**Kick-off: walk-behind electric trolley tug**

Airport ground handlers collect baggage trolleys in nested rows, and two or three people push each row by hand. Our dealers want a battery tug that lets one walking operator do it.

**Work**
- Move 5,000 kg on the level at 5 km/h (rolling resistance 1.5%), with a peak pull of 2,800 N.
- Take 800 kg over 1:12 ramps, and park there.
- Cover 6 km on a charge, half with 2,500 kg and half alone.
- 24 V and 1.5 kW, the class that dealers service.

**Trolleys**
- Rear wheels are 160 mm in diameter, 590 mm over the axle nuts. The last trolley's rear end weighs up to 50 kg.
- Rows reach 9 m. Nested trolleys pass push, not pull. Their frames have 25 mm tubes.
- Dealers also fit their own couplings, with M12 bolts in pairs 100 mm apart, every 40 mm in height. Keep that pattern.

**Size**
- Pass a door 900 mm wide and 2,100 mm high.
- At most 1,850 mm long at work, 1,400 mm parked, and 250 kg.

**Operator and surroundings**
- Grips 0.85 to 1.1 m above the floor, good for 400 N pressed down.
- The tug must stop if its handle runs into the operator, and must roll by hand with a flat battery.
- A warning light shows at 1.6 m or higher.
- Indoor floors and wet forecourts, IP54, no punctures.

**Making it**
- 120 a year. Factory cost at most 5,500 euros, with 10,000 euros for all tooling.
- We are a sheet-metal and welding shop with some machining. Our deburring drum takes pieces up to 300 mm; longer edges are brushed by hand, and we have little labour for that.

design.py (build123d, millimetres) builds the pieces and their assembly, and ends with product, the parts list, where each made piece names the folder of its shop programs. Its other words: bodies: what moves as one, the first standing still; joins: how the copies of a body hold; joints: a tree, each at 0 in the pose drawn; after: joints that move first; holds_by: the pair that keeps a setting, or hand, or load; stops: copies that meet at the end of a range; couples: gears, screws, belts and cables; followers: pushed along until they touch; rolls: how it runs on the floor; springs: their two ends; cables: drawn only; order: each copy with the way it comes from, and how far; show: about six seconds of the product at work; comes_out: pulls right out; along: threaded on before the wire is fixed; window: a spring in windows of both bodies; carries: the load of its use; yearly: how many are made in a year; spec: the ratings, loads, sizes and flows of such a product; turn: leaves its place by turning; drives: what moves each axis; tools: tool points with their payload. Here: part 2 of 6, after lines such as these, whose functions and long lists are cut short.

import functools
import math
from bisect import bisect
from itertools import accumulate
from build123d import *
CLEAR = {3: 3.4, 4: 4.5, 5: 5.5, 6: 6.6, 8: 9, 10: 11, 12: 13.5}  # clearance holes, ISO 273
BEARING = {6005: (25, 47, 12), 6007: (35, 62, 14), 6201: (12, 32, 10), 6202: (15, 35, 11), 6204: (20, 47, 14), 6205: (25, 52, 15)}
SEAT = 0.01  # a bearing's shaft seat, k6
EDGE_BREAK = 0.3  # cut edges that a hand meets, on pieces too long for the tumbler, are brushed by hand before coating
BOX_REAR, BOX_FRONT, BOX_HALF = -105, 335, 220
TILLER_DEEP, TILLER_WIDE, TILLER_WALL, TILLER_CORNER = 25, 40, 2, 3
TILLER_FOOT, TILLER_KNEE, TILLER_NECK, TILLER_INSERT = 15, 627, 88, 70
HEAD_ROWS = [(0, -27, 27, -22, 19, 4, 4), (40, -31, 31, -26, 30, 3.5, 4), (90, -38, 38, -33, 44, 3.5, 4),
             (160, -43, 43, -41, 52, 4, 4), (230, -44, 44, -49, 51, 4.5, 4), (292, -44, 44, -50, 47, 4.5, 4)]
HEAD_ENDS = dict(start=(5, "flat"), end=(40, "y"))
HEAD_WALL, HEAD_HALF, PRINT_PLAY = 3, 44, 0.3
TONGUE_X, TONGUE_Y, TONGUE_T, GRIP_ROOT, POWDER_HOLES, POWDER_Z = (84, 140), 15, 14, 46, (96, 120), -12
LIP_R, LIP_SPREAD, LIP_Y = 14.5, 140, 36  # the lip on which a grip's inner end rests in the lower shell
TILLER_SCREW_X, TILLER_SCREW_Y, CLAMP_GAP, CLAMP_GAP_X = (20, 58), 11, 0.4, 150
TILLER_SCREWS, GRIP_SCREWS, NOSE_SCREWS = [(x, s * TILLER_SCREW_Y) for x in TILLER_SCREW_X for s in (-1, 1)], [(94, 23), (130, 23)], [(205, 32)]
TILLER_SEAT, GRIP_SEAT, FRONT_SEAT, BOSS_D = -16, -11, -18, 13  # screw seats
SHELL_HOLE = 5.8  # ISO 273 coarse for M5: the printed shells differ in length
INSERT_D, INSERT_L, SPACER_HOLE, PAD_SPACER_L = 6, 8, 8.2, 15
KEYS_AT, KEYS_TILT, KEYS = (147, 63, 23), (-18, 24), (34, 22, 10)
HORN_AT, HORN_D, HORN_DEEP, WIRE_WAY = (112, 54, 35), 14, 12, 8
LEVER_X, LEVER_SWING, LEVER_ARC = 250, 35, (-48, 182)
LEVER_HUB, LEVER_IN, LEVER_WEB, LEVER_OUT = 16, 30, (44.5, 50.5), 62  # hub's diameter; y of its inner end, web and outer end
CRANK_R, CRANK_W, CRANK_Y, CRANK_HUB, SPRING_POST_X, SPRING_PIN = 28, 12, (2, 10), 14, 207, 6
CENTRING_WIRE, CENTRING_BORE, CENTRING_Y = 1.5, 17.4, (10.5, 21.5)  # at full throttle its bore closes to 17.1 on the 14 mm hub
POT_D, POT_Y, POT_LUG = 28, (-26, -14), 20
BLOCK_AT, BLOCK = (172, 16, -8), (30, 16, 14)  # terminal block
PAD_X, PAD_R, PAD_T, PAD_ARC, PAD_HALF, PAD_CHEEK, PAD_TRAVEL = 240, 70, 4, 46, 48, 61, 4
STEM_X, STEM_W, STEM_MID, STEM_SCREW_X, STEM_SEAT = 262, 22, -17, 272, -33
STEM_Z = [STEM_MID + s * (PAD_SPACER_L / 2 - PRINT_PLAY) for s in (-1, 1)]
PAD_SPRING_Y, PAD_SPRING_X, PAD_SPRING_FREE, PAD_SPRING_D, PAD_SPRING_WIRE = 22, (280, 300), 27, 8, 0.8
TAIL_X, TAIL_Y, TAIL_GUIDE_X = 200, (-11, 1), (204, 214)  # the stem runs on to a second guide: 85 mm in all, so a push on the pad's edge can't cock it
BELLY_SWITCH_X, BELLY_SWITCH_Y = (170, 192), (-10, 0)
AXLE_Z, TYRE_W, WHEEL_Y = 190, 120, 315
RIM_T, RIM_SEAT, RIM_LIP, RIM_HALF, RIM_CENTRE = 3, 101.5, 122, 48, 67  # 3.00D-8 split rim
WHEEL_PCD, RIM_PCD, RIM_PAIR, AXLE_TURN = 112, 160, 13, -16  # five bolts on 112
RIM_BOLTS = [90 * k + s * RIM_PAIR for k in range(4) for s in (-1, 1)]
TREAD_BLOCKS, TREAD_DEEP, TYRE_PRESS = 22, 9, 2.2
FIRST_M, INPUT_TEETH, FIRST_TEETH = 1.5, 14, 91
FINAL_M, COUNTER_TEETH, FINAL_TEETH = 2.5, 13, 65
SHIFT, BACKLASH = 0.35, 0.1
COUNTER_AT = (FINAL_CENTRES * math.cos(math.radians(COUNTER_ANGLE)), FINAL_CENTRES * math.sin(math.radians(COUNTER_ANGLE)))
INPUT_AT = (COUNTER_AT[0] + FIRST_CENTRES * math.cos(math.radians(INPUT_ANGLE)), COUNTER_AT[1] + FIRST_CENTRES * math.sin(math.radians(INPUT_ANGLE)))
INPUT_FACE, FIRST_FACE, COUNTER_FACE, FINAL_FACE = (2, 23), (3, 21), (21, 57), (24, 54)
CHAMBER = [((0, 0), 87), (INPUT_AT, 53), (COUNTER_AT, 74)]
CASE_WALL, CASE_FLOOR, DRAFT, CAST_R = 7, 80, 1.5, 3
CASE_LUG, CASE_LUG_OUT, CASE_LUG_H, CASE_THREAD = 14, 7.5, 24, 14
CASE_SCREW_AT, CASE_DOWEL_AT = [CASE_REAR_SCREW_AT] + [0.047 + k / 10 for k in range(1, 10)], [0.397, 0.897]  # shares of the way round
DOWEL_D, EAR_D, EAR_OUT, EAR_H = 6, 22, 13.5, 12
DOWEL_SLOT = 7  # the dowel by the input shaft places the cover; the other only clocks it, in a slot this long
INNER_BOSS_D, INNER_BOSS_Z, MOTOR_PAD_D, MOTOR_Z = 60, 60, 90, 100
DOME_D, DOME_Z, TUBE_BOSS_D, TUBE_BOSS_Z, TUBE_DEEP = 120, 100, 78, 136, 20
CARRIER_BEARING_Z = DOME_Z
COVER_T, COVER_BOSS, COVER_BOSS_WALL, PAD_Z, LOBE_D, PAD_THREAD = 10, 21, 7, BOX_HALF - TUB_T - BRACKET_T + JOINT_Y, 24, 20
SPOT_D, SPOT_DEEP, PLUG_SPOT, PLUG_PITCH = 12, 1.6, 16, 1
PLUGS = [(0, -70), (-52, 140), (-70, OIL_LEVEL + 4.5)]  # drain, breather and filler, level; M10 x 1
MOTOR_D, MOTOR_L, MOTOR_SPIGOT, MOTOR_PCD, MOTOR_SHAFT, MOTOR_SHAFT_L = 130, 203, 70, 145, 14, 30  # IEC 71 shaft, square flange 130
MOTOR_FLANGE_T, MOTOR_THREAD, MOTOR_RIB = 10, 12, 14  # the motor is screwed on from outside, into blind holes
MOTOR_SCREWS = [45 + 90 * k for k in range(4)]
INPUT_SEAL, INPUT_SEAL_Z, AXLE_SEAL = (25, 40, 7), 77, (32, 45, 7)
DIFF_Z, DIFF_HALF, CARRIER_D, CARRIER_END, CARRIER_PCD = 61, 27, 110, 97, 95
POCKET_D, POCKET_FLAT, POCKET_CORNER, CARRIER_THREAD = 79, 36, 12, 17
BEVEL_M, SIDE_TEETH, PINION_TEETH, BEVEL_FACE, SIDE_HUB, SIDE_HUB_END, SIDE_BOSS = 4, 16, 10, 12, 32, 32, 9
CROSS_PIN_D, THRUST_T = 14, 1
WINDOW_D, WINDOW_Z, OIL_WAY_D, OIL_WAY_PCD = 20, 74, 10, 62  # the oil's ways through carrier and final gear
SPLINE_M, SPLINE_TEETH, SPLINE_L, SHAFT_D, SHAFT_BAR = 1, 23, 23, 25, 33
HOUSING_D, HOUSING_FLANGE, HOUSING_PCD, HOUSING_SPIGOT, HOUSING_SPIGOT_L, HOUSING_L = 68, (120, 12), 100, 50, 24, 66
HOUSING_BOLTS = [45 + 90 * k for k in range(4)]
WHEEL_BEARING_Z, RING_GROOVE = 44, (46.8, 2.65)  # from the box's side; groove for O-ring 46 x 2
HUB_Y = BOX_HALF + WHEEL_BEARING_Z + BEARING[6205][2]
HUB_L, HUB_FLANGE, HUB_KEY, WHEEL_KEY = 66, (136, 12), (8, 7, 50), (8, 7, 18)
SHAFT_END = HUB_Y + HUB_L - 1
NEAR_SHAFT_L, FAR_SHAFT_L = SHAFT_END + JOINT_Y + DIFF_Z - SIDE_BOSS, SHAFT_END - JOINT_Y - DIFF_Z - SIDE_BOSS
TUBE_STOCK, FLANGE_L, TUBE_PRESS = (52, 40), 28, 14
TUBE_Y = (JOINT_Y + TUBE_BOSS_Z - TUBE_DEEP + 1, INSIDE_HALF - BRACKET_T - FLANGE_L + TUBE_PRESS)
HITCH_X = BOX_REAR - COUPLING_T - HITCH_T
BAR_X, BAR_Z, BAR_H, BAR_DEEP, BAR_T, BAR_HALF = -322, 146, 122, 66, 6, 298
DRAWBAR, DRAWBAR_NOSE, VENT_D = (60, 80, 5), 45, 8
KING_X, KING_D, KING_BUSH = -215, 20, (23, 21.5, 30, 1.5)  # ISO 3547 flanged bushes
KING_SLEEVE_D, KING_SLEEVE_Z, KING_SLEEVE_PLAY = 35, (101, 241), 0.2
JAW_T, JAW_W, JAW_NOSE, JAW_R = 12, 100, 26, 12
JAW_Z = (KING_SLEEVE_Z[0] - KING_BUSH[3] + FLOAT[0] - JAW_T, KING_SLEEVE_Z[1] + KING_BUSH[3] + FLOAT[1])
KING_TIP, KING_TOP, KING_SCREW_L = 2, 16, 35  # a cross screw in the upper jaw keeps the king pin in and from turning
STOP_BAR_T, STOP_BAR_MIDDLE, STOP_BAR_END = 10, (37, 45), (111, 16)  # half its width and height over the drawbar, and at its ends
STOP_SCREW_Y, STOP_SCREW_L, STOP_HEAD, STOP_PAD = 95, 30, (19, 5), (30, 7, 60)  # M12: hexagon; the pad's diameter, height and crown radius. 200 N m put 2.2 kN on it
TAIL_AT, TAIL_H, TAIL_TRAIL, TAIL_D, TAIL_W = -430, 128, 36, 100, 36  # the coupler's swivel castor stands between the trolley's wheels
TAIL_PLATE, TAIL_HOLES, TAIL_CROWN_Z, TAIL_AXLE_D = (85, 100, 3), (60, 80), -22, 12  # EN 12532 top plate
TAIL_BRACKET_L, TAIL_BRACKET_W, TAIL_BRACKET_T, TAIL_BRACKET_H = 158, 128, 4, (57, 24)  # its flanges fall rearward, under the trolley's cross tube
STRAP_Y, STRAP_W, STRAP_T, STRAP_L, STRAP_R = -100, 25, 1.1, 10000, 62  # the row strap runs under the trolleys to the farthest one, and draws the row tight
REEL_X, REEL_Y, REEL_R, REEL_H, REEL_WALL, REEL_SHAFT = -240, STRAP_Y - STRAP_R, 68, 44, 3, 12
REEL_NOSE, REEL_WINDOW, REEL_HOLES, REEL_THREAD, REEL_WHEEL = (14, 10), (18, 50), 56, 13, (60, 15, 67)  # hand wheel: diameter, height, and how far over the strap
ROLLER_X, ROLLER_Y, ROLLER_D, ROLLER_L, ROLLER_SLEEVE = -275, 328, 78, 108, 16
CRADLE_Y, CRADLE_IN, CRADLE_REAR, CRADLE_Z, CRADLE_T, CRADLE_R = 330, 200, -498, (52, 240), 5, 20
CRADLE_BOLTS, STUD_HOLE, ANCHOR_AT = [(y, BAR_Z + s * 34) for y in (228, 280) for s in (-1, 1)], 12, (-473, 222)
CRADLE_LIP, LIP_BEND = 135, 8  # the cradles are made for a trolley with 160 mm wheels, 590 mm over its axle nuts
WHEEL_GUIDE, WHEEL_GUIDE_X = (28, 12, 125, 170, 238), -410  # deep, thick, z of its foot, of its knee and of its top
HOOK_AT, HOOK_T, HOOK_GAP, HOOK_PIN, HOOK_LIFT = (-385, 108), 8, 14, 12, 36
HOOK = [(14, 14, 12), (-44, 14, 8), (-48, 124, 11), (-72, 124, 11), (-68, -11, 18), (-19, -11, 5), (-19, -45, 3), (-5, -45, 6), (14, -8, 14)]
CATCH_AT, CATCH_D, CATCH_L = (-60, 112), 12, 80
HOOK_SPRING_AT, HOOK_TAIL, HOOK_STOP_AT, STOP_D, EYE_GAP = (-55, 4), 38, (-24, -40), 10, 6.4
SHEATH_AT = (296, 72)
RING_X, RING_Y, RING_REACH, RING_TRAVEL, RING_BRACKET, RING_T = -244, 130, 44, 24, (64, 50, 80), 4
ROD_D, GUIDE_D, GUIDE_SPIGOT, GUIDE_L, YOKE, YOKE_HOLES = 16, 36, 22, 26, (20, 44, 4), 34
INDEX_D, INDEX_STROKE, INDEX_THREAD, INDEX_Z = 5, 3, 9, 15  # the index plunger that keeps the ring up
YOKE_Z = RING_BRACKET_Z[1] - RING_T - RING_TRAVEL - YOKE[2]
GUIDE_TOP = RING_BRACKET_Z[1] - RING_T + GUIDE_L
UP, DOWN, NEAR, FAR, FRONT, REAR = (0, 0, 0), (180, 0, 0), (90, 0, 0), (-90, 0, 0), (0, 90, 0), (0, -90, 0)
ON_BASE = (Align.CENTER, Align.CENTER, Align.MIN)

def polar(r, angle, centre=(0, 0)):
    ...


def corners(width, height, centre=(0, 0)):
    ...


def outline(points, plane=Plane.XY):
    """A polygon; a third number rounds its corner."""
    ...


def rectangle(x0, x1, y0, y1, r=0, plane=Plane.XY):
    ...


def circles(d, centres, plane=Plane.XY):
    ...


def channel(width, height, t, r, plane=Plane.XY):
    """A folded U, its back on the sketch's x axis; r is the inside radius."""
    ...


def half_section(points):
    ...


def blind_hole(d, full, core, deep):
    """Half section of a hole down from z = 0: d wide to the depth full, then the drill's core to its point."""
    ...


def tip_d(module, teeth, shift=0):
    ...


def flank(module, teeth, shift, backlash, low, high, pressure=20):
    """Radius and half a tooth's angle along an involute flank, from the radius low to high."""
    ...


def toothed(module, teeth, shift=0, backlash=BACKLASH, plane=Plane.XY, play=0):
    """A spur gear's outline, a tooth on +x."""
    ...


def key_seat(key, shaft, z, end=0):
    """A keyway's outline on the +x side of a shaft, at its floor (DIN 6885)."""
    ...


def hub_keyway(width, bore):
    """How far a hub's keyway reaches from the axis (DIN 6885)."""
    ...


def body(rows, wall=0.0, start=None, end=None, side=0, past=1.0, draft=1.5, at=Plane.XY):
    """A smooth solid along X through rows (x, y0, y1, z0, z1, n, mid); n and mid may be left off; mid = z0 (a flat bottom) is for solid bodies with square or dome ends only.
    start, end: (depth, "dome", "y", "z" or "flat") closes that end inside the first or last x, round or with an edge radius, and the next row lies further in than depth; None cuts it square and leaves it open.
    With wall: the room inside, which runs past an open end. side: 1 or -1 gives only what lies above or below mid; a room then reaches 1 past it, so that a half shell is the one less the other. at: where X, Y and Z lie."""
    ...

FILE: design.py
KING_REACH = HITCH_X - KING_X


def make_hitch_jaw():
    """Its hole is the origin; its wide end is welded to the hitch plate."""
    with BuildPart() as part:
        extrude(outline([(-JAW_NOSE, JAW_NOSE, JAW_R), (-JAW_NOSE, -JAW_NOSE, JAW_R), (KING_REACH, -JAW_W / 2), (KING_REACH, JAW_W / 2)]), JAW_T, dir=(0, 0, 1))
        extrude(circles(KING_D, [(0, 0)]), JAW_T, mode=Mode.SUBTRACT)
        extrude(circles(6, [(0, JAW_T / 2)], Plane.YZ), -JAW_NOSE, mode=Mode.SUBTRACT)  # M6
    return part.part


KING_SCREW_Z, KING_SHANK = JAW_Z[1] + JAW_T / 2, KING_D - 0.06
KING_ENDS = (JAW_Z[0] - KING_TIP - KING_SCREW_Z, JAW_T / 2 + KING_TOP)
KING_PIN = [(0, KING_ENDS[0]), (KING_SHANK, KING_ENDS[0], 1), (KING_SHANK, KING_ENDS[1], 1), (0, KING_ENDS[1])]


def make_king_pin():
    """Its cross hole is the origin."""
    with BuildPart() as part:
        revolve(half_section(KING_PIN), Axis.Z)
        extrude(circles(CLEAR[6], [(0, 0)], Plane.YZ), KING_D, both=True, mode=Mode.SUBTRACT)
    return part.part


KING_SLEEVE_L, BUSH_LEAD = KING_SLEEVE_Z[1] - KING_SLEEVE_Z[0], 0.5


def make_king_sleeve():
    with BuildPart() as part:
        revolve(half_section([(KING_BUSH[0], 0, BUSH_LEAD), (KING_SLEEVE_D, 0), (KING_SLEEVE_D, KING_SLEEVE_L), (KING_BUSH[0], KING_SLEEVE_L, BUSH_LEAD)]), Axis.Z)
    return part.part


DRAWBAR_PIN = KING_X - BAR_X - BAR_T
DRAWBAR_L = DRAWBAR_PIN + DRAWBAR_NOSE


def make_drawbar():
    wide, high, wall = DRAWBAR
    with BuildPart() as part:
        with BuildSketch(Plane.YZ):
            RectangleRounded(wide, high, 2 * wall)
            RectangleRounded(wide - 2 * wall, high - 2 * wall, wall, mode=Mode.SUBTRACT)
        extrude(amount=DRAWBAR_L)
        extrude(circles(KING_SLEEVE_D + KING_SLEEVE_PLAY, [(DRAWBAR_PIN, 0)]), high, both=True, mode=Mode.SUBTRACT)
    return part.part


def make_stop_bar():
    """Closes the drawbar's nose, and carries the two stop screws far out from the king pin."""
    (inner, high), (outer, low) = STOP_BAR_MIDDLE, STOP_BAR_END
    side = [(inner, -high, 10), (outer, -low, 10), (outer, low, 10), (inner, high, 10)]
    with BuildPart() as part:
        extrude(outline(side + [(-y, z, r) for y, z, r in side[::-1]], Plane.YZ), STOP_BAR_T, dir=(1, 0, 0))
        extrude(circles(12, [(s * STOP_SCREW_Y, 0) for s in (-1, 1)], Plane.YZ), STOP_BAR_T, mode=Mode.SUBTRACT)  # M12
    return part.part


TAIL_SCREWS = corners(*TAIL_HOLES, (TAIL_AT - BAR_X, 0))


def make_tail_bracket():
    """A channel, open upward, that reaches back from the crossbar to the castor. The crossbar's back is x = 0."""
    root, end = TAIL_BRACKET_H
    with BuildPart() as part:
        extrude(channel(TAIL_BRACKET_W, root, TAIL_BRACKET_T, TAIL_BRACKET_T, Plane.YZ), TAIL_BRACKET_L, dir=(-1, 0, 0))
        extrude(outline([(0, 0), (0, root), (-TAIL_BRACKET_L, end, 10), (-TAIL_BRACKET_L, 0)], Plane.XZ), TAIL_BRACKET_W, both=True, mode=Mode.INTERSECT)
        extrude(circles(CLEAR[8], TAIL_SCREWS), TAIL_BRACKET_T, mode=Mode.SUBTRACT)
    return part.part


REEL_SCREWS = [(REEL_Y + s * REEL_HOLES / 2, 0) for s in (-1, 1)]


def make_crossbar(brushed=True):
    """A channel, open to the tug; its flanges run on as ears for the guard rollers. Its back is x = 0."""
    roller, back = ROLLER_X - BAR_X, 2 * BAR_T
    ear = BAR_DEEP - roller
    with BuildPart() as part:
        extrude(channel(BAR_H, BAR_DEEP, BAR_T, BAR_T, Plane((0, 0, 0), (0, 0, 1), (0, 1, 0))), ROLLER_Y + ear, both=True)
        plan = [(0, BAR_HALF), (back + 2, BAR_HALF), (roller - ear, ROLLER_Y + ear, ear - 2), (BAR_DEEP, ROLLER_Y + ear, ear - 2)]
        extrude(outline([(p[0], -p[1], *p[2:]) for p in plan] + plan[::-1]), BAR_H, both=True, mode=Mode.INTERSECT)
        extrude(circles(CLEAR[10], [(roller, -ROLLER_Y), (roller, ROLLER_Y)]), BAR_H, both=True, mode=Mode.SUBTRACT)
        extrude(circles(STUD_HOLE, [(s * y, z - BAR_Z) for y, z in CRADLE_BOLTS for s in (-1, 1)], Plane.YZ), BAR_T, mode=Mode.SUBTRACT)
        with BuildSketch(Plane.YZ):
            Circle(VENT_D / 2)
            with Locations(*REEL_SCREWS):
                Circle(CLEAR[8] / 2)
            with Locations((STRAP_Y, 0)):
                RectangleRounded(*REEL_WINDOW, 3)
        extrude(amount=BAR_T, mode=Mode.SUBTRACT)
        if brushed:  # both sides of the flanges, and on round the ends
            flanges = part.faces().filter_by(Axis.Z).sort_by(SortBy.AREA)[-4:]
            chamfer([e for f in flanges for e in f.outer_wire().edges() if e.center().X > back + 0.5], EDGE_BREAK)
    return part.part


HOOK_CABLE_AT = polar(HOOK_TAIL, 270 - HOOK_LIFT / 2)
HOOK_STOP, HOOK_SPRING, HOOK_CATCH, HOOK_CABLE = ((HOOK_AT[0] + x, HOOK_AT[1] + z) for x, z in (HOOK_STOP_AT, HOOK_SPRING_AT, CATCH_AT, HOOK_CABLE_AT))


def make_far_cradle():
    """With its floor, a cup that carries one rear wheel of the last trolley clear of the ground: the front wall pushes the standing wheel, the floor's lip pulls it."""
    inner_x, inner_y = BAR_X - CRADLE_T, CRADLE_Y - CRADLE_T
    plan = [(BAR_X, CRADLE_IN), (BAR_X, CRADLE_Y, CRADLE_R + CRADLE_T), (CRADLE_REAR, CRADLE_Y), (CRADLE_REAR, inner_y), (inner_x, inner_y, CRADLE_R), (inner_x, CRADLE_IN)]
    with BuildPart() as part:
        extrude(outline(plan, Plane.XY.offset(CRADLE_Z[0])), CRADLE_Z[1] - CRADLE_Z[0], dir=(0, 0, 1))
        fillet(part.edges().filter_by(Axis.Y).group_by(Axis.X)[0], 10)
        side, front = Plane.XZ.offset(-CRADLE_Y), Plane.YZ.offset(inner_x)
        extrude(circles(8, [ANCHOR_AT], side), CRADLE_T, mode=Mode.SUBTRACT)  # M8
        extrude(circles(6, [SHEATH_AT], front), CRADLE_T, mode=Mode.SUBTRACT)  # M6
    return part.part


def make_near_cradle():
    with BuildPart() as part:
        add(mirror(make_far_cradle(), Plane.XZ, mode=Mode.PRIVATE))
    return part.part


FLOOR_L, FLOOR_W = BAR_X - CRADLE_T - CRADLE_REAR, CRADLE_Y - CRADLE_T - CRADLE_IN


def make_cradle_floor():
    """The lip at x = 0 rises to the wheel's middle, so that the pull doesn't lift the wheel."""
    t, lip = CRADLE_T, CRADLE_LIP - CRADLE_Z[0]
    with BuildPart() as part:
        extrude(outline([(FLOOR_L, 0), (0, 0, LIP_BEND + t), (0, lip), (t, lip), (t, t, LIP_BEND), (FLOOR_L, t)], Plane.XZ), FLOOR_W / 2, both=True)
        fillet(part.edges().filter_by(Axis.Z).group_by(Axis.X)[-1], CRADLE_R)
    return part.part


def make_wheel_guide():
    """A ramp on the side wall: as the wheel is let down, it centres the trolley by its axle nut and keeps it off the hook and the pins."""
    deep, thick, foot, knee, top = WHEEL_GUIDE
    with BuildPart() as part:
        extrude(outline([(0, foot), (deep, foot, 3), (deep, knee, 30), (2, top), (0, top)]), thick, dir=(0, 0, 1))
    return part.part


def make_hook():
    """The wheel swings it back as it drops in, and the spring shuts it over the tyre. A wheel that jumps bears on it past centre, toward the stop pin."""
    with BuildPart() as part:
        extrude(outline(HOOK), HOOK_T, dir=(0, 0, 1))
        for d, centre in ((HOOK_PIN, (0, 0)), (CATCH_D, CATCH_AT), (8, HOOK_SPRING_AT), (5, HOOK_CABLE_AT)):
            extrude(circles(d, [centre]), HOOK_T, mode=Mode.SUBTRACT)
    return part.part


def make_catch_bar():
    with BuildPart() as part:
        Cylinder(CATCH_D / 2, CATCH_L, align=ON_BASE)
    return part.part


CLIP_Z = HOOK_GAP + HOOK_T + 0.6
HOOK_PIVOT = [(0, 0), (20, 0, 1), (20, HOOK_GAP, 0.5), (HOOK_PIN - 0.15, HOOK_GAP), (HOOK_PIN - 0.15, CLIP_Z),
              (10, CLIP_Z), (10, CLIP_Z + 1.3), (HOOK_PIN - 0.15, CLIP_Z + 1.3), (HOOK_PIN - 0.15, CLIP_Z + 4, 0.5), (0, CLIP_Z + 4)]  # groove for DIN 6799-10


def make_hook_pivot():
    with BuildPart() as part:
        revolve(half_section(HOOK_PIVOT), Axis.Z)
    return part.part


STOP_PIN_L = HOOK_GAP + HOOK_T + 1


def make_stop_pin():
    with BuildPart() as part:
        Cylinder(STOP_D / 2, STOP_PIN_L, align=ON_BASE)
    return part.part


GUARD_ROLLER = [(ROLLER_SLEEVE, 0), (ROLLER_D, 0, 4), (ROLLER_D, ROLLER_L, 4), (ROLLER_SLEEVE, ROLLER_L)]
SLEEVE_L = BAR_H - 2 * BAR_T
SLEEVE = [(10.5, 0), (ROLLER_SLEEVE - 0.25, 0, 0.5), (ROLLER_SLEEVE - 0.25, SLEEVE_L, 0.5), (10.5, SLEEVE_L)]


def make_guard_roller():
    with BuildPart() as part:
        revolve(half_section(GUARD_ROLLER), Axis.Z)
    return part.part


def make_roller_sleeve():
    with BuildPart() as part:
        revolve(half_section(SLEEVE), Axis.Z)
    return part.part


def make_ring_bracket():
    """A C on the crossbar: the guide stands in its upper leg, the cables' sheaths end in the lower. Its back is x = 0."""
    deep, wide, high = RING_BRACKET
    with BuildPart() as part:
        extrude(channel(high, deep, RING_T, RING_T, Plane((0, 0, 0), (0, 0, 1), (0, 1, 0))), wide / 2, both=True)
        extrude(circles(GUIDE_SPIGOT, [(RING_REACH, 0)]), high, mode=Mode.SUBTRACT)
        extrude(circles(6, [(RING_REACH, s * YOKE_HOLES / 2) for s in (-1, 1)]), -high, mode=Mode.SUBTRACT)  # M6
    return part.part


RING_GUIDE = [(ROD_D + 0.5, 0), (GUIDE_SPIGOT - 0.2, 0, 0.4), (GUIDE_SPIGOT - 0.2, RING_T), (GUIDE_D, RING_T), (GUIDE_D, GUIDE_L, 0.5), (ROD_D + 0.5, GUIDE_L)]
ROD_SHANK, ROD_THREAD, EYE_THREAD = GUIDE_TOP - YOKE_Z - YOKE[2], 14, 17
ROD_NECK = (ROD_D - 2 * INDEX_STROKE - 0.4, INDEX_Z - INDEX_D / 2 - 0.5, INDEX_Z + INDEX_D / 2 + 0.5)  # the index pin drops in here at the top of the stroke
PULL_ROD = [(0, -ROD_THREAD), (8, -ROD_THREAD, 1), (8, -2), (6.4, -2), (6.4, 0), (ROD_D, 0, 0.5), (ROD_D, ROD_NECK[1]), ROD_NECK[:2], ROD_NECK[::2], (ROD_D, ROD_NECK[2]),
            (ROD_D, ROD_SHANK, 0.5), (0, ROD_SHANK)]  # M8 for the yoke


def make_ring_guide():
    with BuildPart() as part:
        revolve(half_section(RING_GUIDE), Axis.Z)
        extrude(circles(10, [(0, INDEX_Z)], Plane.XZ), GUIDE_D, mode=Mode.SUBTRACT)  # M10 x 1
    return part.part


def make_pull_rod():
    with BuildPart() as part:
        revolve(half_section(PULL_ROD), Axis.Z)
        revolve(Pos(0, 0, ROD_SHANK) * blind_hole(10, EYE_THREAD + 3, 8.5, EYE_THREAD + 8), Axis.Z, mode=Mode.SUBTRACT)  # M10
    return part.part


def make_yoke():
    with BuildPart() as part:
        with BuildSketch():
            RectangleRounded(*YOKE[:2], 5)
            Circle(8.4 / 2, mode=Mode.SUBTRACT)
            with GridLocations(0, YOKE_HOLES, 1, 2):
                Circle(4 / 2, mode=Mode.SUBTRACT)
        extrude(amount=YOKE[2])
    return part.part


# ---------------------------------------------------------------- transaxle

def chamber(grow=0, plane=Plane.XY):
    """The gear chamber's outline, drawn taut round the three gears."""
    rounds = [(centre, r + grow) for centre, r in CHAMBER]
    normals = [math.degrees(math.atan2(b[1] - a[1], b[0] - a[0]) + math.asin((ra - rb) / math.dist(a, b))) - 90
               for (a, ra), (b, rb) in zip(rounds, rounds[1:] + rounds[:1])]
    with BuildSketch(plane) as sketch:
        with BuildLine() as rim:
            for k, (centre, r) in enumerate(rounds):
                after, r_after = rounds[(k + 1) % 3]
                Line(polar(r, normals[k], centre), polar(r_after, normals[k], after))
                CenterArc(after, r_after, normals[k], (normals[(k + 1) % 3] - normals[k]) % 360)
        make_face()
    return sketch.sketch


@functools.cache
def round_the_case():
    """The places of the cover's screws and of its dowels."""
    places = []
    for out, shares in ((CASE_LUG_OUT, CASE_SCREW_AT), (EAR_OUT, CASE_DOWEL_AT)):
        rim = chamber(out).wire()
        first = rim.param_at_point(rim.distance_to_with_closest_points((200, 10, 0))[1])
        way = 1 if rim.tangent_at(first).Y > 0 else -1
        places.append([tuple(round(v, 1) for v in rim.position_at((first + way * share) % 1))[:2] for share in shares])
    return places


def boss(d, centres, z0, z1, round_end=0):
    """Drafted round bosses that are d wide at their ends, z1."""
    with BuildPart() as part:
        extrude(circles(d + 2 * abs(z1 - z0) * math.tan(math.radians(DRAFT)), centres, Plane.XY.offset(z0)), z1 - z0, taper=DRAFT)
        if round_end:
            fillet(part.edges().filter_by(GeomType.CIRCLE).group_by(Axis.Z)[-1 if z1 > z0 else 0], round_end)
    return part.part


def blend(part, z, near):
    """Rounds the foot of a boss: the circles on the level z whose centres are near."""
    feet = [e for e in part.edges().filter_by(GeomType.CIRCLE) if abs(e.arc_center.Z - z) < 0.001 and e.is_closed
            and any(math.dist((e.arc_center.X, e.arc_center.Y), c) < 0.01 for c in near)]
    fillet(feet, CAST_R)


@functools.cache
def case_room(stock=0):
    """The inside of the gear case as cast; stock is the allowance on its machined faces."""
    shafts, less = [COUNTER_AT, INPUT_AT], stock * math.tan(math.radians(DRAFT))
    with BuildPart() as room:
        extrude(chamber(less, Plane.XY.offset(-stock)), CASE_FLOOR + stock, taper=DRAFT)
        fillet(room.edges().group_by(Axis.Z)[-1], CAST_R)
        add(boss(DOME_D, [(0, 0)], CASE_FLOOR, DOME_Z, CAST_R))
        add(boss(INNER_BOSS_D, shafts, CASE_FLOOR, INNER_BOSS_Z - stock), mode=Mode.SUBTRACT)
        blend(room, CASE_FLOOR, shafts + [(0, 0)])
    return room.part


@functools.cache
def case_outside(stock=0):
    screws, dowels = round_the_case()
    back, less = CASE_FLOOR + CASE_WALL, stock * math.tan(math.radians(DRAFT))
    with BuildPart() as part:
        extrude(chamber(CASE_WALL + less, Plane.XY.offset(-stock)), back + stock, taper=DRAFT)
        fillet(part.edges().group_by(Axis.Z)[-1], CASE_WALL)
        add(boss(DOME_D + 2 * CASE_WALL, [(0, 0)], back, DOME_Z + CASE_WALL, CASE_WALL))
        add(boss(TUBE_BOSS_D, [(0, 0)], DOME_Z + CASE_WALL, TUBE_BOSS_Z + stock))
        blend(part, back, [(0, 0)])
        blend(part, DOME_Z + CASE_WALL, [(0, 0)])
        add(boss(MOTOR_PAD_D, [INPUT_AT], CASE_FLOOR, MOTOR_Z + stock))
        for angle in MOTOR_SCREWS[:2]:
            with BuildSketch(Plane.XY.offset(-stock)):
                with Locations(INPUT_AT):
                    SlotCenterToCenter(MOTOR_PCD, MOTOR_RIB + 2 * (less + MOTOR_Z * math.tan(math.radians(DRAFT))), rotation=angle)
            extrude(amount=MOTOR_Z + 2 * stock, taper=DRAFT)
        add(boss(CASE_LUG - 1, screws, -stock, CASE_LUG_H, CAST_R))
        add(boss(EAR_D, dowels, -stock, EAR_H))
    return part.part


def bore(centre, points):
    """A stepped hole's section about a shaft's axis, with that axis."""
    return Pos(*centre) * half_section(points), Axis((*centre, 0), (0, 0, 1))


CARRIER_SEAT_END = CARRIER_BEARING_Z + BEARING[6007][2]
COUNTER_SEAT_END, INPUT_SEAT_END = INNER_BOSS_Z + BEARING[6204][2], INNER_BOSS_Z + BEARING[6005][2]
RELIEF_D, RELIEF_DEEP, LEAD_IN, END_FLOAT = 39, 2, 0.6, 0.2
SPIGOT_Z = MOTOR_Z - 3
MOTOR_HOLES = [polar(MOTOR_PCD / 2, a, INPUT_AT) for a in MOTOR_SCREWS]
HOUSING_HOLES = [polar(HOUSING_PCD / 2, a) for a in HOUSING_BOLTS]


def mouth(d, z, way):
    """A bore's lead-in chamfer at z; way is the direction into the metal."""
    return [(0, z - way * 3), (d + 2 * LEAD_IN, z - way * 3), (d + 2 * LEAD_IN, z), (d, z + way * LEAD_IN)]


def make_gear_case():
    screws, dowels = round_the_case()
    big, mid = BEARING[6007][1], BEARING[6204][1]
    tube_floor = TUBE_BOSS_Z - TUBE_DEEP
    with BuildPart() as part:
        add(case_outside())
        add(case_room(), mode=Mode.SUBTRACT)
        revolve(*bore((0, 0), mouth(big, DOME_Z, 1) + [(big, CARRIER_SEAT_END), (HOUSING_SPIGOT, CARRIER_SEAT_END)] + mouth(HOUSING_SPIGOT, TUBE_BOSS_Z, -1)[::-1]), mode=Mode.SUBTRACT)
        revolve(*bore(COUNTER_AT, mouth(mid, INNER_BOSS_Z, 1) + [(mid, COUNTER_SEAT_END), (RELIEF_D, COUNTER_SEAT_END), (RELIEF_D, COUNTER_SEAT_END + RELIEF_DEEP),
                                                                 (0, COUNTER_SEAT_END + RELIEF_DEEP)]), mode=Mode.SUBTRACT)
        revolve(*bore(INPUT_AT, mouth(mid, INNER_BOSS_Z, 1) + [(mid, INPUT_SEAT_END), (INPUT_SEAL[1], INPUT_SEAT_END), (INPUT_SEAL[1], SPIGOT_Z), (MOTOR_SPIGOT, SPIGOT_Z)]
                      + mouth(MOTOR_SPIGOT, MOTOR_Z, -1)[::-1]), mode=Mode.SUBTRACT)
        for place in MOTOR_HOLES:
            revolve(Pos(*place, MOTOR_Z) * blind_hole(6, MOTOR_THREAD, 5, MOTOR_THREAD + 2), Axis((*place, 0), (0, 0, 1)), mode=Mode.SUBTRACT)
        extrude(circles(DOWEL_D, dowels), EAR_H, mode=Mode.SUBTRACT)
        for place in screws:
            revolve(Location((*place, 0), DOWN) * blind_hole(6, CASE_THREAD, 5, CASE_THREAD + 4), Axis((*place, 0), (0, 0, 1)), mode=Mode.SUBTRACT)
    return part.part


@functools.cache
def cover_casting(stock=0):
    """The gear cover before its holes are cut. It lies below z = 0; its tall boss is bolted to the box's side."""
    screws, dowels = round_the_case()
    less = stock * math.tan(math.radians(DRAFT))
    with BuildPart() as part:
        extrude(chamber(CASE_WALL + less, Plane.XY.offset(stock)), -COVER_T - stock, taper=DRAFT)
        for centre, number in ((COUNTER_AT, 6204), (INPUT_AT, 6202)):
            add(boss(BEARING[number][1] + 2 * COVER_BOSS_WALL, [centre], -COVER_T, -COVER_BOSS, CAST_R + 1))
        blend(part, -COVER_T, [COUNTER_AT, INPUT_AT])
        add(boss(CASE_LUG, screws, stock, -COVER_T))
        add(boss(EAR_D, dowels, stock, -COVER_T))
        with BuildSketch(Plane.XY.offset(-COVER_T)) as cross:
            Circle(TUBE_BOSS_D / 2)
            for angle in HOUSING_BOLTS[:2]:
                SlotCenterToCenter(HOUSING_PCD, LOBE_D, rotation=angle)
            fillet([v for v in cross.vertices() if abs(Vector(v).length - TUBE_BOSS_D / 2) < 0.01 and abs(v.Y) > 1], 2 * CAST_R)
        extrude(amount=COVER_T - PAD_Z - stock, taper=DRAFT)
    return part.part


def cover_seat(number):
    """A bearing seat's diameter and depth; it leaves the shaft its end float."""
    return BEARING[number][1], BEARING[number][2] + END_FLOAT


def dowel_slot():
    """The cover's seat for its second dowel: it points at the first."""
    first, second = round_the_case()[1]
    with BuildSketch() as sketch:
        with Locations(second):
            SlotOverall(DOWEL_SLOT, DOWEL_D, rotation=math.degrees(math.atan2(first[1] - second[1], first[0] - second[0])))
    return sketch.sketch


def make_gear_cover():
    screws, dowels = round_the_case()
    with BuildPart() as part:
        add(cover_casting())
        big, deep = cover_seat(6007)
        revolve(*bore((0, 0), mouth(big, 0, -1) + [(big, -deep), (HOUSING_SPIGOT, -deep)] + mouth(HOUSING_SPIGOT, -PAD_Z, 1)[::-1]), mode=Mode.SUBTRACT)
        for centre, (d, deep) in ((COUNTER_AT, cover_seat(6204)), (INPUT_AT, cover_seat(6202))):
            revolve(*bore(centre, mouth(d, 0, -1) + [(d, -deep), (d - 8, -deep), (d - 8, -deep - RELIEF_DEEP), (0, -deep - RELIEF_DEEP)]), mode=Mode.SUBTRACT)
        for d, places in ((CLEAR[6], screws), (DOWEL_D, dowels[:1]), (10, PLUGS)):  # plugs M10 x 1
            extrude(circles(d, places), -COVER_T, mode=Mode.SUBTRACT)
        extrude(dowel_slot(), -COVER_T, mode=Mode.SUBTRACT)
        for d, places in ((SPOT_D, screws), (PLUG_SPOT, PLUGS)):
            extrude(circles(d, places, Plane.XY.offset(-COVER_T)), SPOT_DEEP, mode=Mode.SUBTRACT)
        for place in HOUSING_HOLES:
            revolve(Location((*place, -PAD_Z), DOWN) * blind_hole(10, PAD_THREAD, 8.5, PAD_THREAD + 5), Axis((*place, 0), (0, 0, 1)), mode=Mode.SUBTRACT)
    return part.part


INPUT_END, INPUT_SOCKET, INPUT_KEYWAY, INPUT_NECK = MOTOR_Z - 5, 30, 21, 40
RUN_OUT_D, RUN_OUT_W = 19.2, 3  # the groove in which the keyway ends

INPUT_SHAFT = [(0, -BEARING[6202][2]), (15 + SEAT, -BEARING[6202][2], 0.6), (15 + SEAT, 0), (18, 0), (18, INPUT_FACE[0]), (tip_d(FIRST_M, INPUT_TEETH, SHIFT), INPUT_FACE[0]),
               (tip_d(FIRST_M, INPUT_TEETH, SHIFT), INPUT_FACE[1]), (18, INPUT_FACE[1]), (18, INPUT_NECK), (30, INPUT_NECK), (30, INNER_BOSS_Z, 0.5), (25 + SEAT, INNER_BOSS_Z),
               (25 + SEAT, INPUT_END, 1), (0, INPUT_END)]


def cut_teeth(module, teeth, shift, face):
    """The gaps between a spur gear's teeth."""
    with BuildPart() as part:
        extrude(circles(tip_d(module, teeth, shift) + 1, [(0, 0)], Plane.XY.offset(face[0])), face[1] - face[0])
        extrude(toothed(module, teeth, shift, plane=Plane.XY.offset(face[0])), face[1] - face[0], dir=(0, 0, 1), mode=Mode.SUBTRACT)
    return part.part


def make_input_shaft():
    """The first pinion; the motor's shaft and key go into its socket."""
    with BuildPart() as part:
        revolve(half_section(INPUT_SHAFT), Axis.Z)
        add(cut_teeth(FIRST_M, INPUT_TEETH, SHIFT, INPUT_FACE), mode=Mode.SUBTRACT)
        revolve(Pos(0, 0, INPUT_END) * blind_hole(MOTOR_SHAFT, INPUT_SOCKET, MOTOR_SHAFT - 0.5, INPUT_SOCKET + 3), Axis.Z, mode=Mode.SUBTRACT)
        extrude(rectangle(0, hub_keyway(5, MOTOR_SHAFT), -2.5, 2.5, plane=Plane.XY.offset(INPUT_END)), -INPUT_KEYWAY, mode=Mode.SUBTRACT)
        extrude(circles(RUN_OUT_D, [(0, 0)], Plane.XY.offset(INPUT_END - INPUT_KEYWAY)), -RUN_OUT_W, mode=Mode.SUBTRACT)
    return part.part


COUNTERSHAFT = [(0, -BEARING[6204][2]), (20 + SEAT, -BEARING[6204][2], 0.6), (20 + SEAT, 0), (SHAFT_D + 0.03, 0, 0.6), (SHAFT_D + 0.03, COUNTER_FACE[0]),
                (tip_d(FINAL_M, COUNTER_TEETH, SHIFT), COUNTER_FACE[0]), (tip_d(FINAL_M, COUNTER_TEETH, SHIFT), COUNTER_FACE[1]), (26, COUNTER_FACE[1]),
                (26, INNER_BOSS_Z), (20 + SEAT, INNER_BOSS_Z), (20 + SEAT, COUNTER_SEAT_END, 0.6), (0, COUNTER_SEAT_END)]


def make_countershaft():
    with BuildPart() as part:
        revolve(half_section(COUNTERSHAFT), Axis.Z)
        add(cut_teeth(FINAL_M, COUNTER_TEETH, SHIFT, COUNTER_FACE), mode=Mode.SUBTRACT)
        extrude(key_seat(WHEEL_KEY, SHAFT_D, COUNTER_FACE[0] / 2), WHEEL_KEY[1], mode=Mode.SUBTRACT)
    return part.part


FIRST_WHEEL = [(SHAFT_D, 0, 0.5), (34, 0), (40, FIRST_FACE[0]), (tip_d(FIRST_M, FIRST_TEETH, -SHIFT), FIRST_FACE[0]), (tip_d(FIRST_M, FIRST_TEETH, -SHIFT), FIRST_FACE[1]),
               (SHAFT_D, FIRST_FACE[1], 0.8)]


def make_first_wheel():
    with BuildPart() as part:
        revolve(half_section(FIRST_WHEEL), Axis.Z)
        add(cut_teeth(FIRST_M, FIRST_TEETH, -SHIFT, FIRST_FACE), mode=Mode.SUBTRACT)
        extrude(rectangle(0, hub_keyway(8, SHAFT_D), -4, 4), FIRST_FACE[1], mode=Mode.SUBTRACT)
    return part.part


CARRIER_START, CARRIER_FLOOR, HUB_POCKET = DIFF_Z - DIFF_HALF, DIFF_Z + DIFF_HALF, SIDE_HUB_END + 1 - DIFF_HALF
CARRIER_SCREWS = [polar(CARRIER_PCD / 2, 60 * k) for k in range(6)]
OIL_WAYS = [polar(OIL_WAY_PCD / 2, 30 + 120 * k) for k in range(3)]
FINAL_GEAR = [(SHAFT_D, -BEARING[6007][2], 1), (35 + SEAT, -BEARING[6007][2], 0.6), (35 + SEAT, 0), (42, 0, 0.5), (42, FINAL_FACE[0] - 2), (46, FINAL_FACE[0]),
              (tip_d(FINAL_M, FINAL_TEETH, -SHIFT), FINAL_FACE[0]), (tip_d(FINAL_M, FINAL_TEETH, -SHIFT), FINAL_FACE[1]), (CARRIER_D + 12, FINAL_FACE[1]),
              (CARRIER_D + 12, DIFF_Z - 1, 0.5), (CARRIER_D, DIFF_Z - 1, 1), (CARRIER_D, CARRIER_START), (SIDE_HUB, CARRIER_START, 0.5), (SIDE_HUB, CARRIER_START - HUB_POCKET),
              (SHAFT_D, CARRIER_START - HUB_POCKET)]


def make_final_gear():
    """Also the differential's lid; its collar shuts the cross pin in."""
    with BuildPart() as part:
        revolve(half_section(FINAL_GEAR), Axis.Z)
        add(cut_teeth(FINAL_M, FINAL_TEETH, -SHIFT, FINAL_FACE), mode=Mode.SUBTRACT)
        with Locations(*[Location((*p, FINAL_FACE[0]), DOWN) for p in CARRIER_SCREWS]):
            CounterSinkHole(CLEAR[8] / 2, 18 / 2, CARRIER_START - FINAL_FACE[0], 90)
        extrude(circles(OIL_WAY_D, OIL_WAYS), CARRIER_START, mode=Mode.SUBTRACT)
    return part.part


CARRIER = [(SHAFT_D, CARRIER_SEAT_END, 1), (SHAFT_D, CARRIER_FLOOR + HUB_POCKET), (SIDE_HUB, CARRIER_FLOOR + HUB_POCKET), (SIDE_HUB, CARRIER_FLOOR, 0.5), (66, CARRIER_FLOOR),
           (66, CARRIER_START), (CARRIER_D - 0.04, CARRIER_START, 1), (CARRIER_D - 0.04, CARRIER_END, 3), (42, CARRIER_END), (42, CARRIER_BEARING_Z, 0.5),
           (35 + SEAT, CARRIER_BEARING_Z), (35 + SEAT, CARRIER_SEAT_END, 0.6)]


def carrier_pocket(plane=Plane.XY):
    """Round for the side gears, with two flats for the pinions' thrust washers."""
    with BuildSketch(plane) as sketch:
        Circle(POCKET_D / 2)
        Rectangle(POCKET_D + 1, 2 * POCKET_FLAT, mode=Mode.INTERSECT)
        fillet([v for v in sketch.vertices() if abs(v.Y) > 1], POCKET_CORNER)
    return sketch.sketch


def make_carrier():
    with BuildPart() as part:
        revolve(half_section(CARRIER), Axis.Z)
        extrude(carrier_pocket(Plane.XY.offset(CARRIER_START)), 2 * DIFF_HALF, mode=Mode.SUBTRACT)
        extrude(circles(CROSS_PIN_D, [(0, DIFF_Z)], Plane.XZ), CARRIER_D, both=True, mode=Mode.SUBTRACT)
        extrude(circles(WINDOW_D, [(0, WINDOW_Z)], Plane.YZ), CARRIER_D, both=True, mode=Mode.SUBTRACT)
        for place in CARRIER_SCREWS:
            revolve(Location((*place, CARRIER_START), DOWN) * blind_hole(8, CARRIER_THREAD, 6.8, CARRIER_THREAD + 4), Axis((*place, 0), (0, 0, 1)), mode=Mode.SUBTRACT)
    return part.part


CROSS_PIN_HALF = CARRIER_D / 2 - 0.6
CROSS_PIN = [(0, -CROSS_PIN_HALF), (CROSS_PIN_D - 0.05, -CROSS_PIN_HALF, 1), (CROSS_PIN_D - 0.05, CROSS_PIN_HALF, 1), (0, CROSS_PIN_HALF)]


def make_cross_pin():
    with BuildPart() as part:
        revolve(half_section(CROSS_PIN), Axis.Z)
    return part.part


def bevel_gear(teeth, mate, back, bore_d):
    """A forged straight bevel gear with stub teeth of 25 degrees: apex at the origin, back face at z = back, a gap on +x."""
    cone, reach = math.atan2(teeth, mate), BEVEL_M * math.hypot(teeth, mate) / 2
    along, out = Vector(math.sin(cone), 0, math.cos(cone)), Vector(math.cos(cone), 0, -math.sin(cone))
    toe, virtual = 1 - BEVEL_FACE / reach, teeth / math.cos(cone)
    pitch = BEVEL_M * virtual / 2
    at = lambda height, share=1: ((along * reach + out * height) * share)
    tip, root = at(0.8 * BEVEL_M), at(-1.2 * BEVEL_M)
    blank = [(bore_d, back), (2 * root.X - 2 * (back - root.Z), back), (2 * root.X, root.Z), (2 * tip.X, tip.Z), (2 * tip.X * toe, tip.Z * toe),
             (2 * root.X * toe, root.Z * toe), (bore_d, root.Z * toe)]
    side = [polar(r, 180 / virtual - a) for r, a in flank(BEVEL_M, virtual, 0, 0.2, pitch - BEVEL_M, pitch + BEVEL_M, 25)]
    side = [(min(side[0][0], pitch - BEVEL_M) - 0.05, side[0][1])] + side[1:]

    def gap(share):
        left, right = ([at(x - pitch, share) + Vector(0, s * y * share, 0) for x, y in side] for s in (-1, 1))
        return Wire([Edge.make_spline(left), Edge.make_line(left[-1], right[-1]), Edge.make_spline(right[::-1]), Edge.make_line(right[0], left[0])])

    cutter = Solid.make_loft([gap(toe - 0.1), gap(1.1)], ruled=True)
    with BuildPart() as part:
        revolve(half_section(blank), Axis.Z)
        with PolarLocations(0, teeth):
            add(cutter, mode=Mode.SUBTRACT)
    return part.part


def make_side_gear():
    with BuildPart() as part:
        add(bevel_gear(SIDE_TEETH, PINION_TEETH, DIFF_HALF - THRUST_T, 0))
        extrude(circles(SIDE_HUB - 0.1, [(0, 0)], Plane.XY.offset(SIDE_BOSS)), SIDE_HUB_END - SIDE_BOSS)
        extrude(toothed(SPLINE_M, SPLINE_TEETH, backlash=-0.05, play=0.12), SIDE_HUB_END, dir=(0, 0, 1), mode=Mode.SUBTRACT)
    return part.part


def make_bevel_pinion():
    return bevel_gear(PINION_TEETH, SIDE_TEETH, POCKET_FLAT - THRUST_T, CROSS_PIN_D + 0.03)


JOURNAL_D, JOURNAL_END, NECK_D, NECK_END = SHAFT_D - 0.07, 72, 20, SPLINE_L + 12
NECK_R, SPLINE_OUT = 2.5, SPLINE_L + 1.5  # the hob relief's round corners, and where the spline's gaps have run out in one


def half_shaft_section(length):
    """From the splined end: spline and journal in the carrier, body, seal land, bearing seat, hub seat. The land's end, 30.8 across, is the 6205's shoulder."""
    shoulder, hub = length - (SHAFT_END - BOX_HALF - WHEEL_BEARING_Z), length - (SHAFT_END - HUB_Y)
    return [(0, 0), (JOURNAL_D, 0, 1), (JOURNAL_D, JOURNAL_END), (SHAFT_BAR, JOURNAL_END + 4),
            (SHAFT_BAR, shoulder - 16), (AXLE_SEAL[0], shoulder - 14), (AXLE_SEAL[0], shoulder, 0.6), (SHAFT_D + SEAT, shoulder), (SHAFT_D + SEAT, hub - 1),
            (SHAFT_D - 0.03, hub), (SHAFT_D - 0.03, length, 1), (0, length)]


KEY_FROM_END, END_THREAD = 30, 22


def half_shaft(length):
    with BuildPart() as part:
        revolve(half_section(half_shaft_section(length)), Axis.Z)
        revolve(rectangle(NECK_D / 2, SHAFT_BAR / 2, SPLINE_L, NECK_END, NECK_R, Plane.XZ), Axis.Z, mode=Mode.SUBTRACT)  # hob relief
        add(cut_teeth(SPLINE_M, SPLINE_TEETH, 0, (0, SPLINE_OUT)), mode=Mode.SUBTRACT)
        extrude(key_seat(HUB_KEY, SHAFT_D, length - KEY_FROM_END), HUB_KEY[1], mode=Mode.SUBTRACT)
        revolve(Pos(0, 0, length) * blind_hole(10, END_THREAD, 8.5, END_THREAD + 5), Axis.Z, mode=Mode.SUBTRACT)
    return part.part


def make_near_half_shaft():
    return half_shaft(NEAR_SHAFT_L)


def make_far_half_shaft():
    return half_shaft(FAR_SHAFT_L)


CIRCLIP_Z, SPIGOT_D, RING_Z = WHEEL_BEARING_Z + BEARING[6205][2], HOUSING_SPIGOT - 0.05, 4 - HOUSING_SPIGOT_L
SEAL_Z = WHEEL_BEARING_Z - AXLE_SEAL[2] - 2
AXLE_HOUSING = [(36, -HOUSING_SPIGOT_L), (SPIGOT_D, -HOUSING_SPIGOT_L, 1), (SPIGOT_D, RING_Z), (RING_GROOVE[0], RING_Z), (RING_GROOVE[0], RING_Z + RING_GROOVE[1]),
                (SPIGOT_D, RING_Z + RING_GROOVE[1]), (SPIGOT_D, 0), (HOUSING_FLANGE[0], 0, 0.5), (*HOUSING_FLANGE, 1), (HOUSING_D, HOUSING_FLANGE[1], 3), (HOUSING_D, HOUSING_L, 1),
                (52, HOUSING_L, 1), (52, CIRCLIP_Z + 2.15), (55, CIRCLIP_Z + 2.15), (55, CIRCLIP_Z), (52, CIRCLIP_Z), (52, WHEEL_BEARING_Z), (AXLE_SEAL[1], WHEEL_BEARING_Z, 0.5),
                (AXLE_SEAL[1], SEAL_Z), (36, SEAL_Z)]  # seat for 6205, groove for DIN 472-52


def make_axle_housing():
    """z = 0 is the box's outer side."""
    with BuildPart() as part:
        revolve(half_section(AXLE_HOUSING), Axis.Z)
        extrude(circles(CLEAR[10], HOUSING_HOLES), HOUSING_FLANGE[1], mode=Mode.SUBTRACT)
    return part.part


TUBE_L = TUBE_Y[1] - TUBE_Y[0]
AXLE_TUBE = [(TUBE_STOCK[1], 0), (SPIGOT_D, 0, 1), (SPIGOT_D, 6), (RING_GROOVE[0], 6), (RING_GROOVE[0], 6 + RING_GROOVE[1]), (SPIGOT_D, 6 + RING_GROOVE[1]), (SPIGOT_D, TUBE_DEEP),
             (TUBE_STOCK[0], TUBE_DEEP), (TUBE_STOCK[0], TUBE_L - TUBE_PRESS), (HOUSING_SPIGOT + 0.06, TUBE_L - TUBE_PRESS), (HOUSING_SPIGOT + 0.06, TUBE_L, 1), (TUBE_STOCK[1], TUBE_L)]
TUBE_FLANGE = [(HOUSING_SPIGOT, 0, 1), (HOUSING_FLANGE[0], 0, 0.5), (*HOUSING_FLANGE, 1), (64, HOUSING_FLANGE[1], 2), (64, FLANGE_L, 1), (HOUSING_SPIGOT, FLANGE_L, 0.5)]


def make_axle_tube():
    with BuildPart() as part:
        revolve(half_section(AXLE_TUBE), Axis.Z)
    return part.part


def make_tube_flange():
    with BuildPart() as part:
        revolve(half_section(TUBE_FLANGE), Axis.Z)
        extrude(circles(10, HOUSING_HOLES), HOUSING_FLANGE[1], mode=Mode.SUBTRACT)  # M10
    return part.part


# ---------------------------------------------------------------- wheels

HUB_FACE = WHEEL_Y - RIM_T - HUB_Y
WHEEL_BOLTS = [polar(WHEEL_PCD / 2, 36 + 72 * k) for k in range(5)]
HUB = [(SHAFT_D, 0, 0.8), (42, 0, 3), (42, 10), (56, HUB_FACE - HUB_FLANGE[1]), (HUB_FLANGE[0], HUB_FACE - HUB_FLANGE[1], 1), (HUB_FLANGE[0], HUB_FACE, 0.5),
       (RIM_CENTRE - 0.4, HUB_FACE), (RIM_CENTRE - 0.4, HUB_FACE + 12, 1.5), (54, HUB_FACE + 12), (50, HUB_L, 2), (SHAFT_D, HUB_L, 0.5)]


def make_hub():
    with BuildPart() as part:
        revolve(half_section(HUB), Axis.Z)
        extrude(rectangle(0, hub_keyway(8, SHAFT_D), -4, 4), HUB_L, mode=Mode.SUBTRACT)
        extrude(circles(12, WHEEL_BOLTS), HUB_L, mode=Mode.SUBTRACT)  # M12
    return part.part


HUB_WASHER_T = 5


def make_hub_washer():
    with BuildPart() as part:
        with BuildSketch():
            Circle(42 / 2)
            Circle(CLEAR[10] / 2, mode=Mode.SUBTRACT)
        extrude(amount=HUB_WASHER_T)
    return part.part


RIM_LINE = [(RIM_CENTRE / 2, RIM_T), (RIM_SEAT - RIM_T, RIM_T, 6), (RIM_SEAT - RIM_T, 38, 9), (RIM_LIP - 8, 41, 6), (RIM_LIP - 2, RIM_HALF)]  # the face that shows: r, z, rounding


def rim_face():
    with BuildLine() as line:
        FilletPolyline([p[:2] for p in RIM_LINE], radius=[p[2] for p in RIM_LINE[1:-1]])
    return line.wire()


def make_rim_half():
    """One of a split rim's two dishes; z = 0 is the wheel's middle."""
    face = rim_face()
    back = face.offset_2d(RIM_T, side=Side.RIGHT, closed=True)
    with BuildPart() as part:
        with BuildSketch(Plane.XZ):
            add(Face(back))
        revolve(axis=Axis.Z)
        extrude(circles(CLEAR[12], [polar(WHEEL_PCD / 2, 72 * k) for k in range(5)]), RIM_T, mode=Mode.SUBTRACT)
        extrude(circles(CLEAR[8], [polar(RIM_PCD / 2, a) for a in RIM_BOLTS]), RIM_T, mode=Mode.SUBTRACT)
    return part.part


def make_tyre():
    """Solid tyre 15 x 4.5-8 with a block tread."""
    half, step = TYRE_W / 2, 360 / TREAD_BLOCKS
    base = AXLE_Z - TREAD_DEEP
    side = [(RIM_SEAT - TYRE_PRESS, 35.4, 6), (RIM_LIP - 7, 38, 8), (RIM_LIP + 1, 46.5), (RIM_LIP + 4, half - 4, 5), (146, half, 40), (AXLE_Z - 3, half - 5, 7), (AXLE_Z, 25)]
    floor = [(base, 42), (base - 24, half + 2), (AXLE_Z + 5, half + 2)]
    whole = lambda points: outline([(p[0], -p[1], *p[2:]) for p in points[::-1]] + points, Plane.XZ)
    shoulder = [(-20, half + 5), (-20, 30), (0, 18), (20, 30), (20, half + 5)]
    middle = [(-21, 10), (0, 22), (21, 10), (21, -10), (0, -22), (-21, -10)]
    with BuildPart() as grooves:
        revolve(whole(floor), Axis.Z)
        for shape, turn in ((shoulder, 0), ([(y, -z) for y, z in shoulder], 0), (middle, step / 2)):
            tread_block = extrude(outline(shape, Plane.YZ.offset(base - 30)), 50, dir=(1, 0, 0), mode=Mode.PRIVATE)
            with PolarLocations(0, TREAD_BLOCKS, turn + step / 8):
                add(tread_block, mode=Mode.SUBTRACT)
    with BuildPart() as part:
        revolve(whole(side), Axis.Z)
        add(grooves.part, mode=Mode.SUBTRACT)
    return part.part


# ---------------------------------------------------------------- tiller head

@functools.cache
def spine(wall=0.0):
    return body(HEAD_ROWS, wall, **HEAD_ENDS)


def block(x, y, z):
    """A box between the given x, y and z."""
    return Solid.make_box(x[1] - x[0], y[1] - y[0], z[1] - z[0], Plane((x[0], y[0], z[0])))


def rod(d, start, end):
    way = Vector(end) - Vector(start)
    return Solid.make_cylinder(d / 2, way.length, Plane(start, z_dir=way))


def both_sides(places):
    return [(x, s * y) for x, y in places for s in (-1, 1)]


HEAD_SCREWS = ([(p, TILLER_SEAT, TILLER_DEEP / 2) for p in TILLER_SCREWS] + [(p, GRIP_SEAT, TONGUE_T / 2) for p in both_sides(GRIP_SCREWS)]
               + [(p, FRONT_SEAT, 0) for p in both_sides(NOSE_SCREWS)] + [((STEM_SCREW_X, 0), STEM_SEAT, 0)])  # place, z of the head's seat, z of the insert's mouth
PLUNGER_Y = sum(BELLY_SWITCH_Y) / 2
WIRE_WAYS = [(KEYS_AT[0] - 4, 14), (HORN_AT[0], 22)]  # x, z
SOCKET_Y, GRIP_SOCKET_L, GRIP_PLUG_L = (41, 38.5), 9, 7  # a socket in each way: the grips plug in as they are pushed on


def sector(r, spread, x, y):
    """A sector that hangs under the levers' axis."""
    with BuildSketch(Plane.XZ.offset(-y)) as sketch:
        with BuildLine():
            rim = CenterArc((x, 0), r, 270 - spread / 2, spread)
            Polyline(rim @ 1, (x, 0), rim @ 0)
        make_face()
    return sketch.sketch


def crank_sweep():
    """What the crank's arm passes over between its stops."""
    tips = [(polar(CRANK_W / 2, 180 + s * (LEVER_SWING + 90), (LEVER_X, 0)), 180 + s * LEVER_SWING) for s in (-1, 1)]
    (a, way_a), (b, way_b) = tips
    return outline([a, polar(2 * CRANK_R, way_a, a), polar(2 * CRANK_R, way_b, b), b], Plane.XZ)


@functools.cache
def head_housing():
    """Both shells as one: a skin with the blocks, ribs and bosses that carry the controls."""
    play, tall, wide = PRINT_PLAY, (-60, 60), (-50, 50)
    half_block = [(c - s / 2, c + s / 2) for c, s in zip(BLOCK_AT, BLOCK)]
    with BuildPart() as room:
        add(spine(HEAD_WALL))
        ribs = [(-5, 10), *[(x - BOSS_D / 2, x + BOSS_D / 2) for x in TILLER_SCREW_X], (TILLER_INSERT - 2, TILLER_INSERT + 3)]
        kept = [*[block(x, wide, tall) for x in ribs], block((STEM_X + 3, 300), wide, (STEM_Z[0] - 4, STEM_Z[1] + 7)),
                block((LEVER_X - 3, LEVER_X + 3), (POT_Y[0] - 2, POT_Y[1] + 2), tall), block((LEVER_X, LEVER_X + 24), (POT_Y[0] - 2, POT_Y[1] + 2), (STEM_Z[1], 18)),
                block((LEVER_X - 26, LEVER_X - 14), CRANK_Y, tall),
                block((BELLY_SWITCH_X[0] - 3, BELLY_SWITCH_X[1]), (BELLY_SWITCH_Y[0] - 3, BELLY_SWITCH_Y[1] + 3), (-60, STEM_Z[1] - 4)),
                block((half_block[0][0] - 2, half_block[0][1] + 2), (half_block[1][0] - 2, half_block[1][1] + 2), (half_block[2][0] - 3, BLOCK_AT[2] - 2)),
                block((half_block[0][0], half_block[0][1]), (BLOCK_AT[1] - 2, BLOCK_AT[1] + 2), (-60, half_block[2][0])),
                block((SPRING_POST_X - 6, SPRING_POST_X + 6), CRANK_Y, (-60, -1)), block(TAIL_GUIDE_X, (TAIL_Y[0] - 6, CRANK_Y[1] - 2), (-60, STEM_Z[1] + 6))]
        kept += [rod(2 * LIP_R + 9, (LEVER_X, s * LEVER_IN, 0), (LEVER_X, s * 50, 0)) for s in (-1, 1)]
        kept += [rod(BOSS_D, (*p, -60), (*p, 60)) for p, _, _ in HEAD_SCREWS[len(TILLER_SCREWS):]]
        for solid in kept:
            add(solid, mode=Mode.SUBTRACT)
    with BuildPart() as part:
        add(spine())
        add(room.part, mode=Mode.SUBTRACT)
        with BuildSketch(Plane.YZ.offset(TILLER_INSERT)):
            RectangleRounded(TILLER_WIDE + play, TILLER_DEEP, TILLER_CORNER)
        extrude(amount=-TILLER_INSERT - 1, mode=Mode.SUBTRACT)
        cuts = [block((TILLER_INSERT - 1, TILLER_INSERT + 4), (-14, 14), (-9, 9)), rod(LEVER_HUB + 0.4, (LEVER_X, -50, 0), (LEVER_X, 50, 0)),
                rod(POT_D + play, (LEVER_X, POT_Y[0] - play, 0), (LEVER_X, POT_Y[1] + play, 0)),
                block((LEVER_X, LEVER_X + POT_LUG + play), (POT_Y[0] - play, POT_Y[1] + play), (-3 - play / 2, 3 + play / 2)),
                block((STEM_X - 2, 300), (-STEM_W / 2 - play, STEM_W / 2 + play), (STEM_Z[0] - play, STEM_Z[1] + play)),
                block((TAIL_X - PAD_TRAVEL, STEM_X), (TAIL_Y[0] - play, TAIL_Y[1] + play), (STEM_Z[0] - play, STEM_Z[1] + play)),
                *[block(*[(a - 0.1, b + 0.1) for a, b in (x, y)], z) for x, y, z in ((BELLY_SWITCH_X, BELLY_SWITCH_Y, STEM_Z), half_block)]]
        for s in (-1, 1):
            cuts += [block((TONGUE_X[0] - play, TONGUE_X[1] + play), sorted((s * (TONGUE_Y - play), s * 50)), (-TONGUE_T / 2, TONGUE_T / 2)),
                     rod(PAD_SPRING_D + 0.8, (PAD_SPRING_X[0], s * PAD_SPRING_Y, STEM_MID), (300, s * PAD_SPRING_Y, STEM_MID))]
            cuts += [rod(WIRE_WAY, (x, s * 29, z), (x, s * 50, z)) for x, z in WIRE_WAYS]
        for p, seat, mouth_z in HEAD_SCREWS:
            cuts += [rod(9.5, (*p, -60), (*p, seat)), rod(SHELL_HOLE, (*p, seat), (*p, mouth_z)), rod(INSERT_D, (*p, mouth_z), (*p, mouth_z + INSERT_L + 1))]
        for solid in cuts:
            add(solid, mode=Mode.SUBTRACT)
        for s in (-1, 1):
            extrude(sector(LIP_R + play / 2, LIP_SPREAD + 2, LEVER_X, s * (LIP_Y - play)), HEAD_HALF, dir=(0, s, 0), mode=Mode.SUBTRACT)
        extrude(Pos(0, CRANK_Y[0] - 1, 0) * crank_sweep(), CRANK_Y[1] - CRANK_Y[0] + 2, dir=(0, 1, 0), mode=Mode.SUBTRACT)
    return part.part


def spring_pin(x):
    """A pin along y with a lip, between the centring spring's legs."""
    y = CENTRING_Y[1] + 0.5 - CRANK_Y[1]
    return Location((x, CRANK_Y[1], 0), FAR) * half_section([(0, 0), (SPRING_PIN, 0), (SPRING_PIN, y), (SPRING_PIN + 2, y), (SPRING_PIN + 2, y + 2, 0.6), (0, y + 2)])
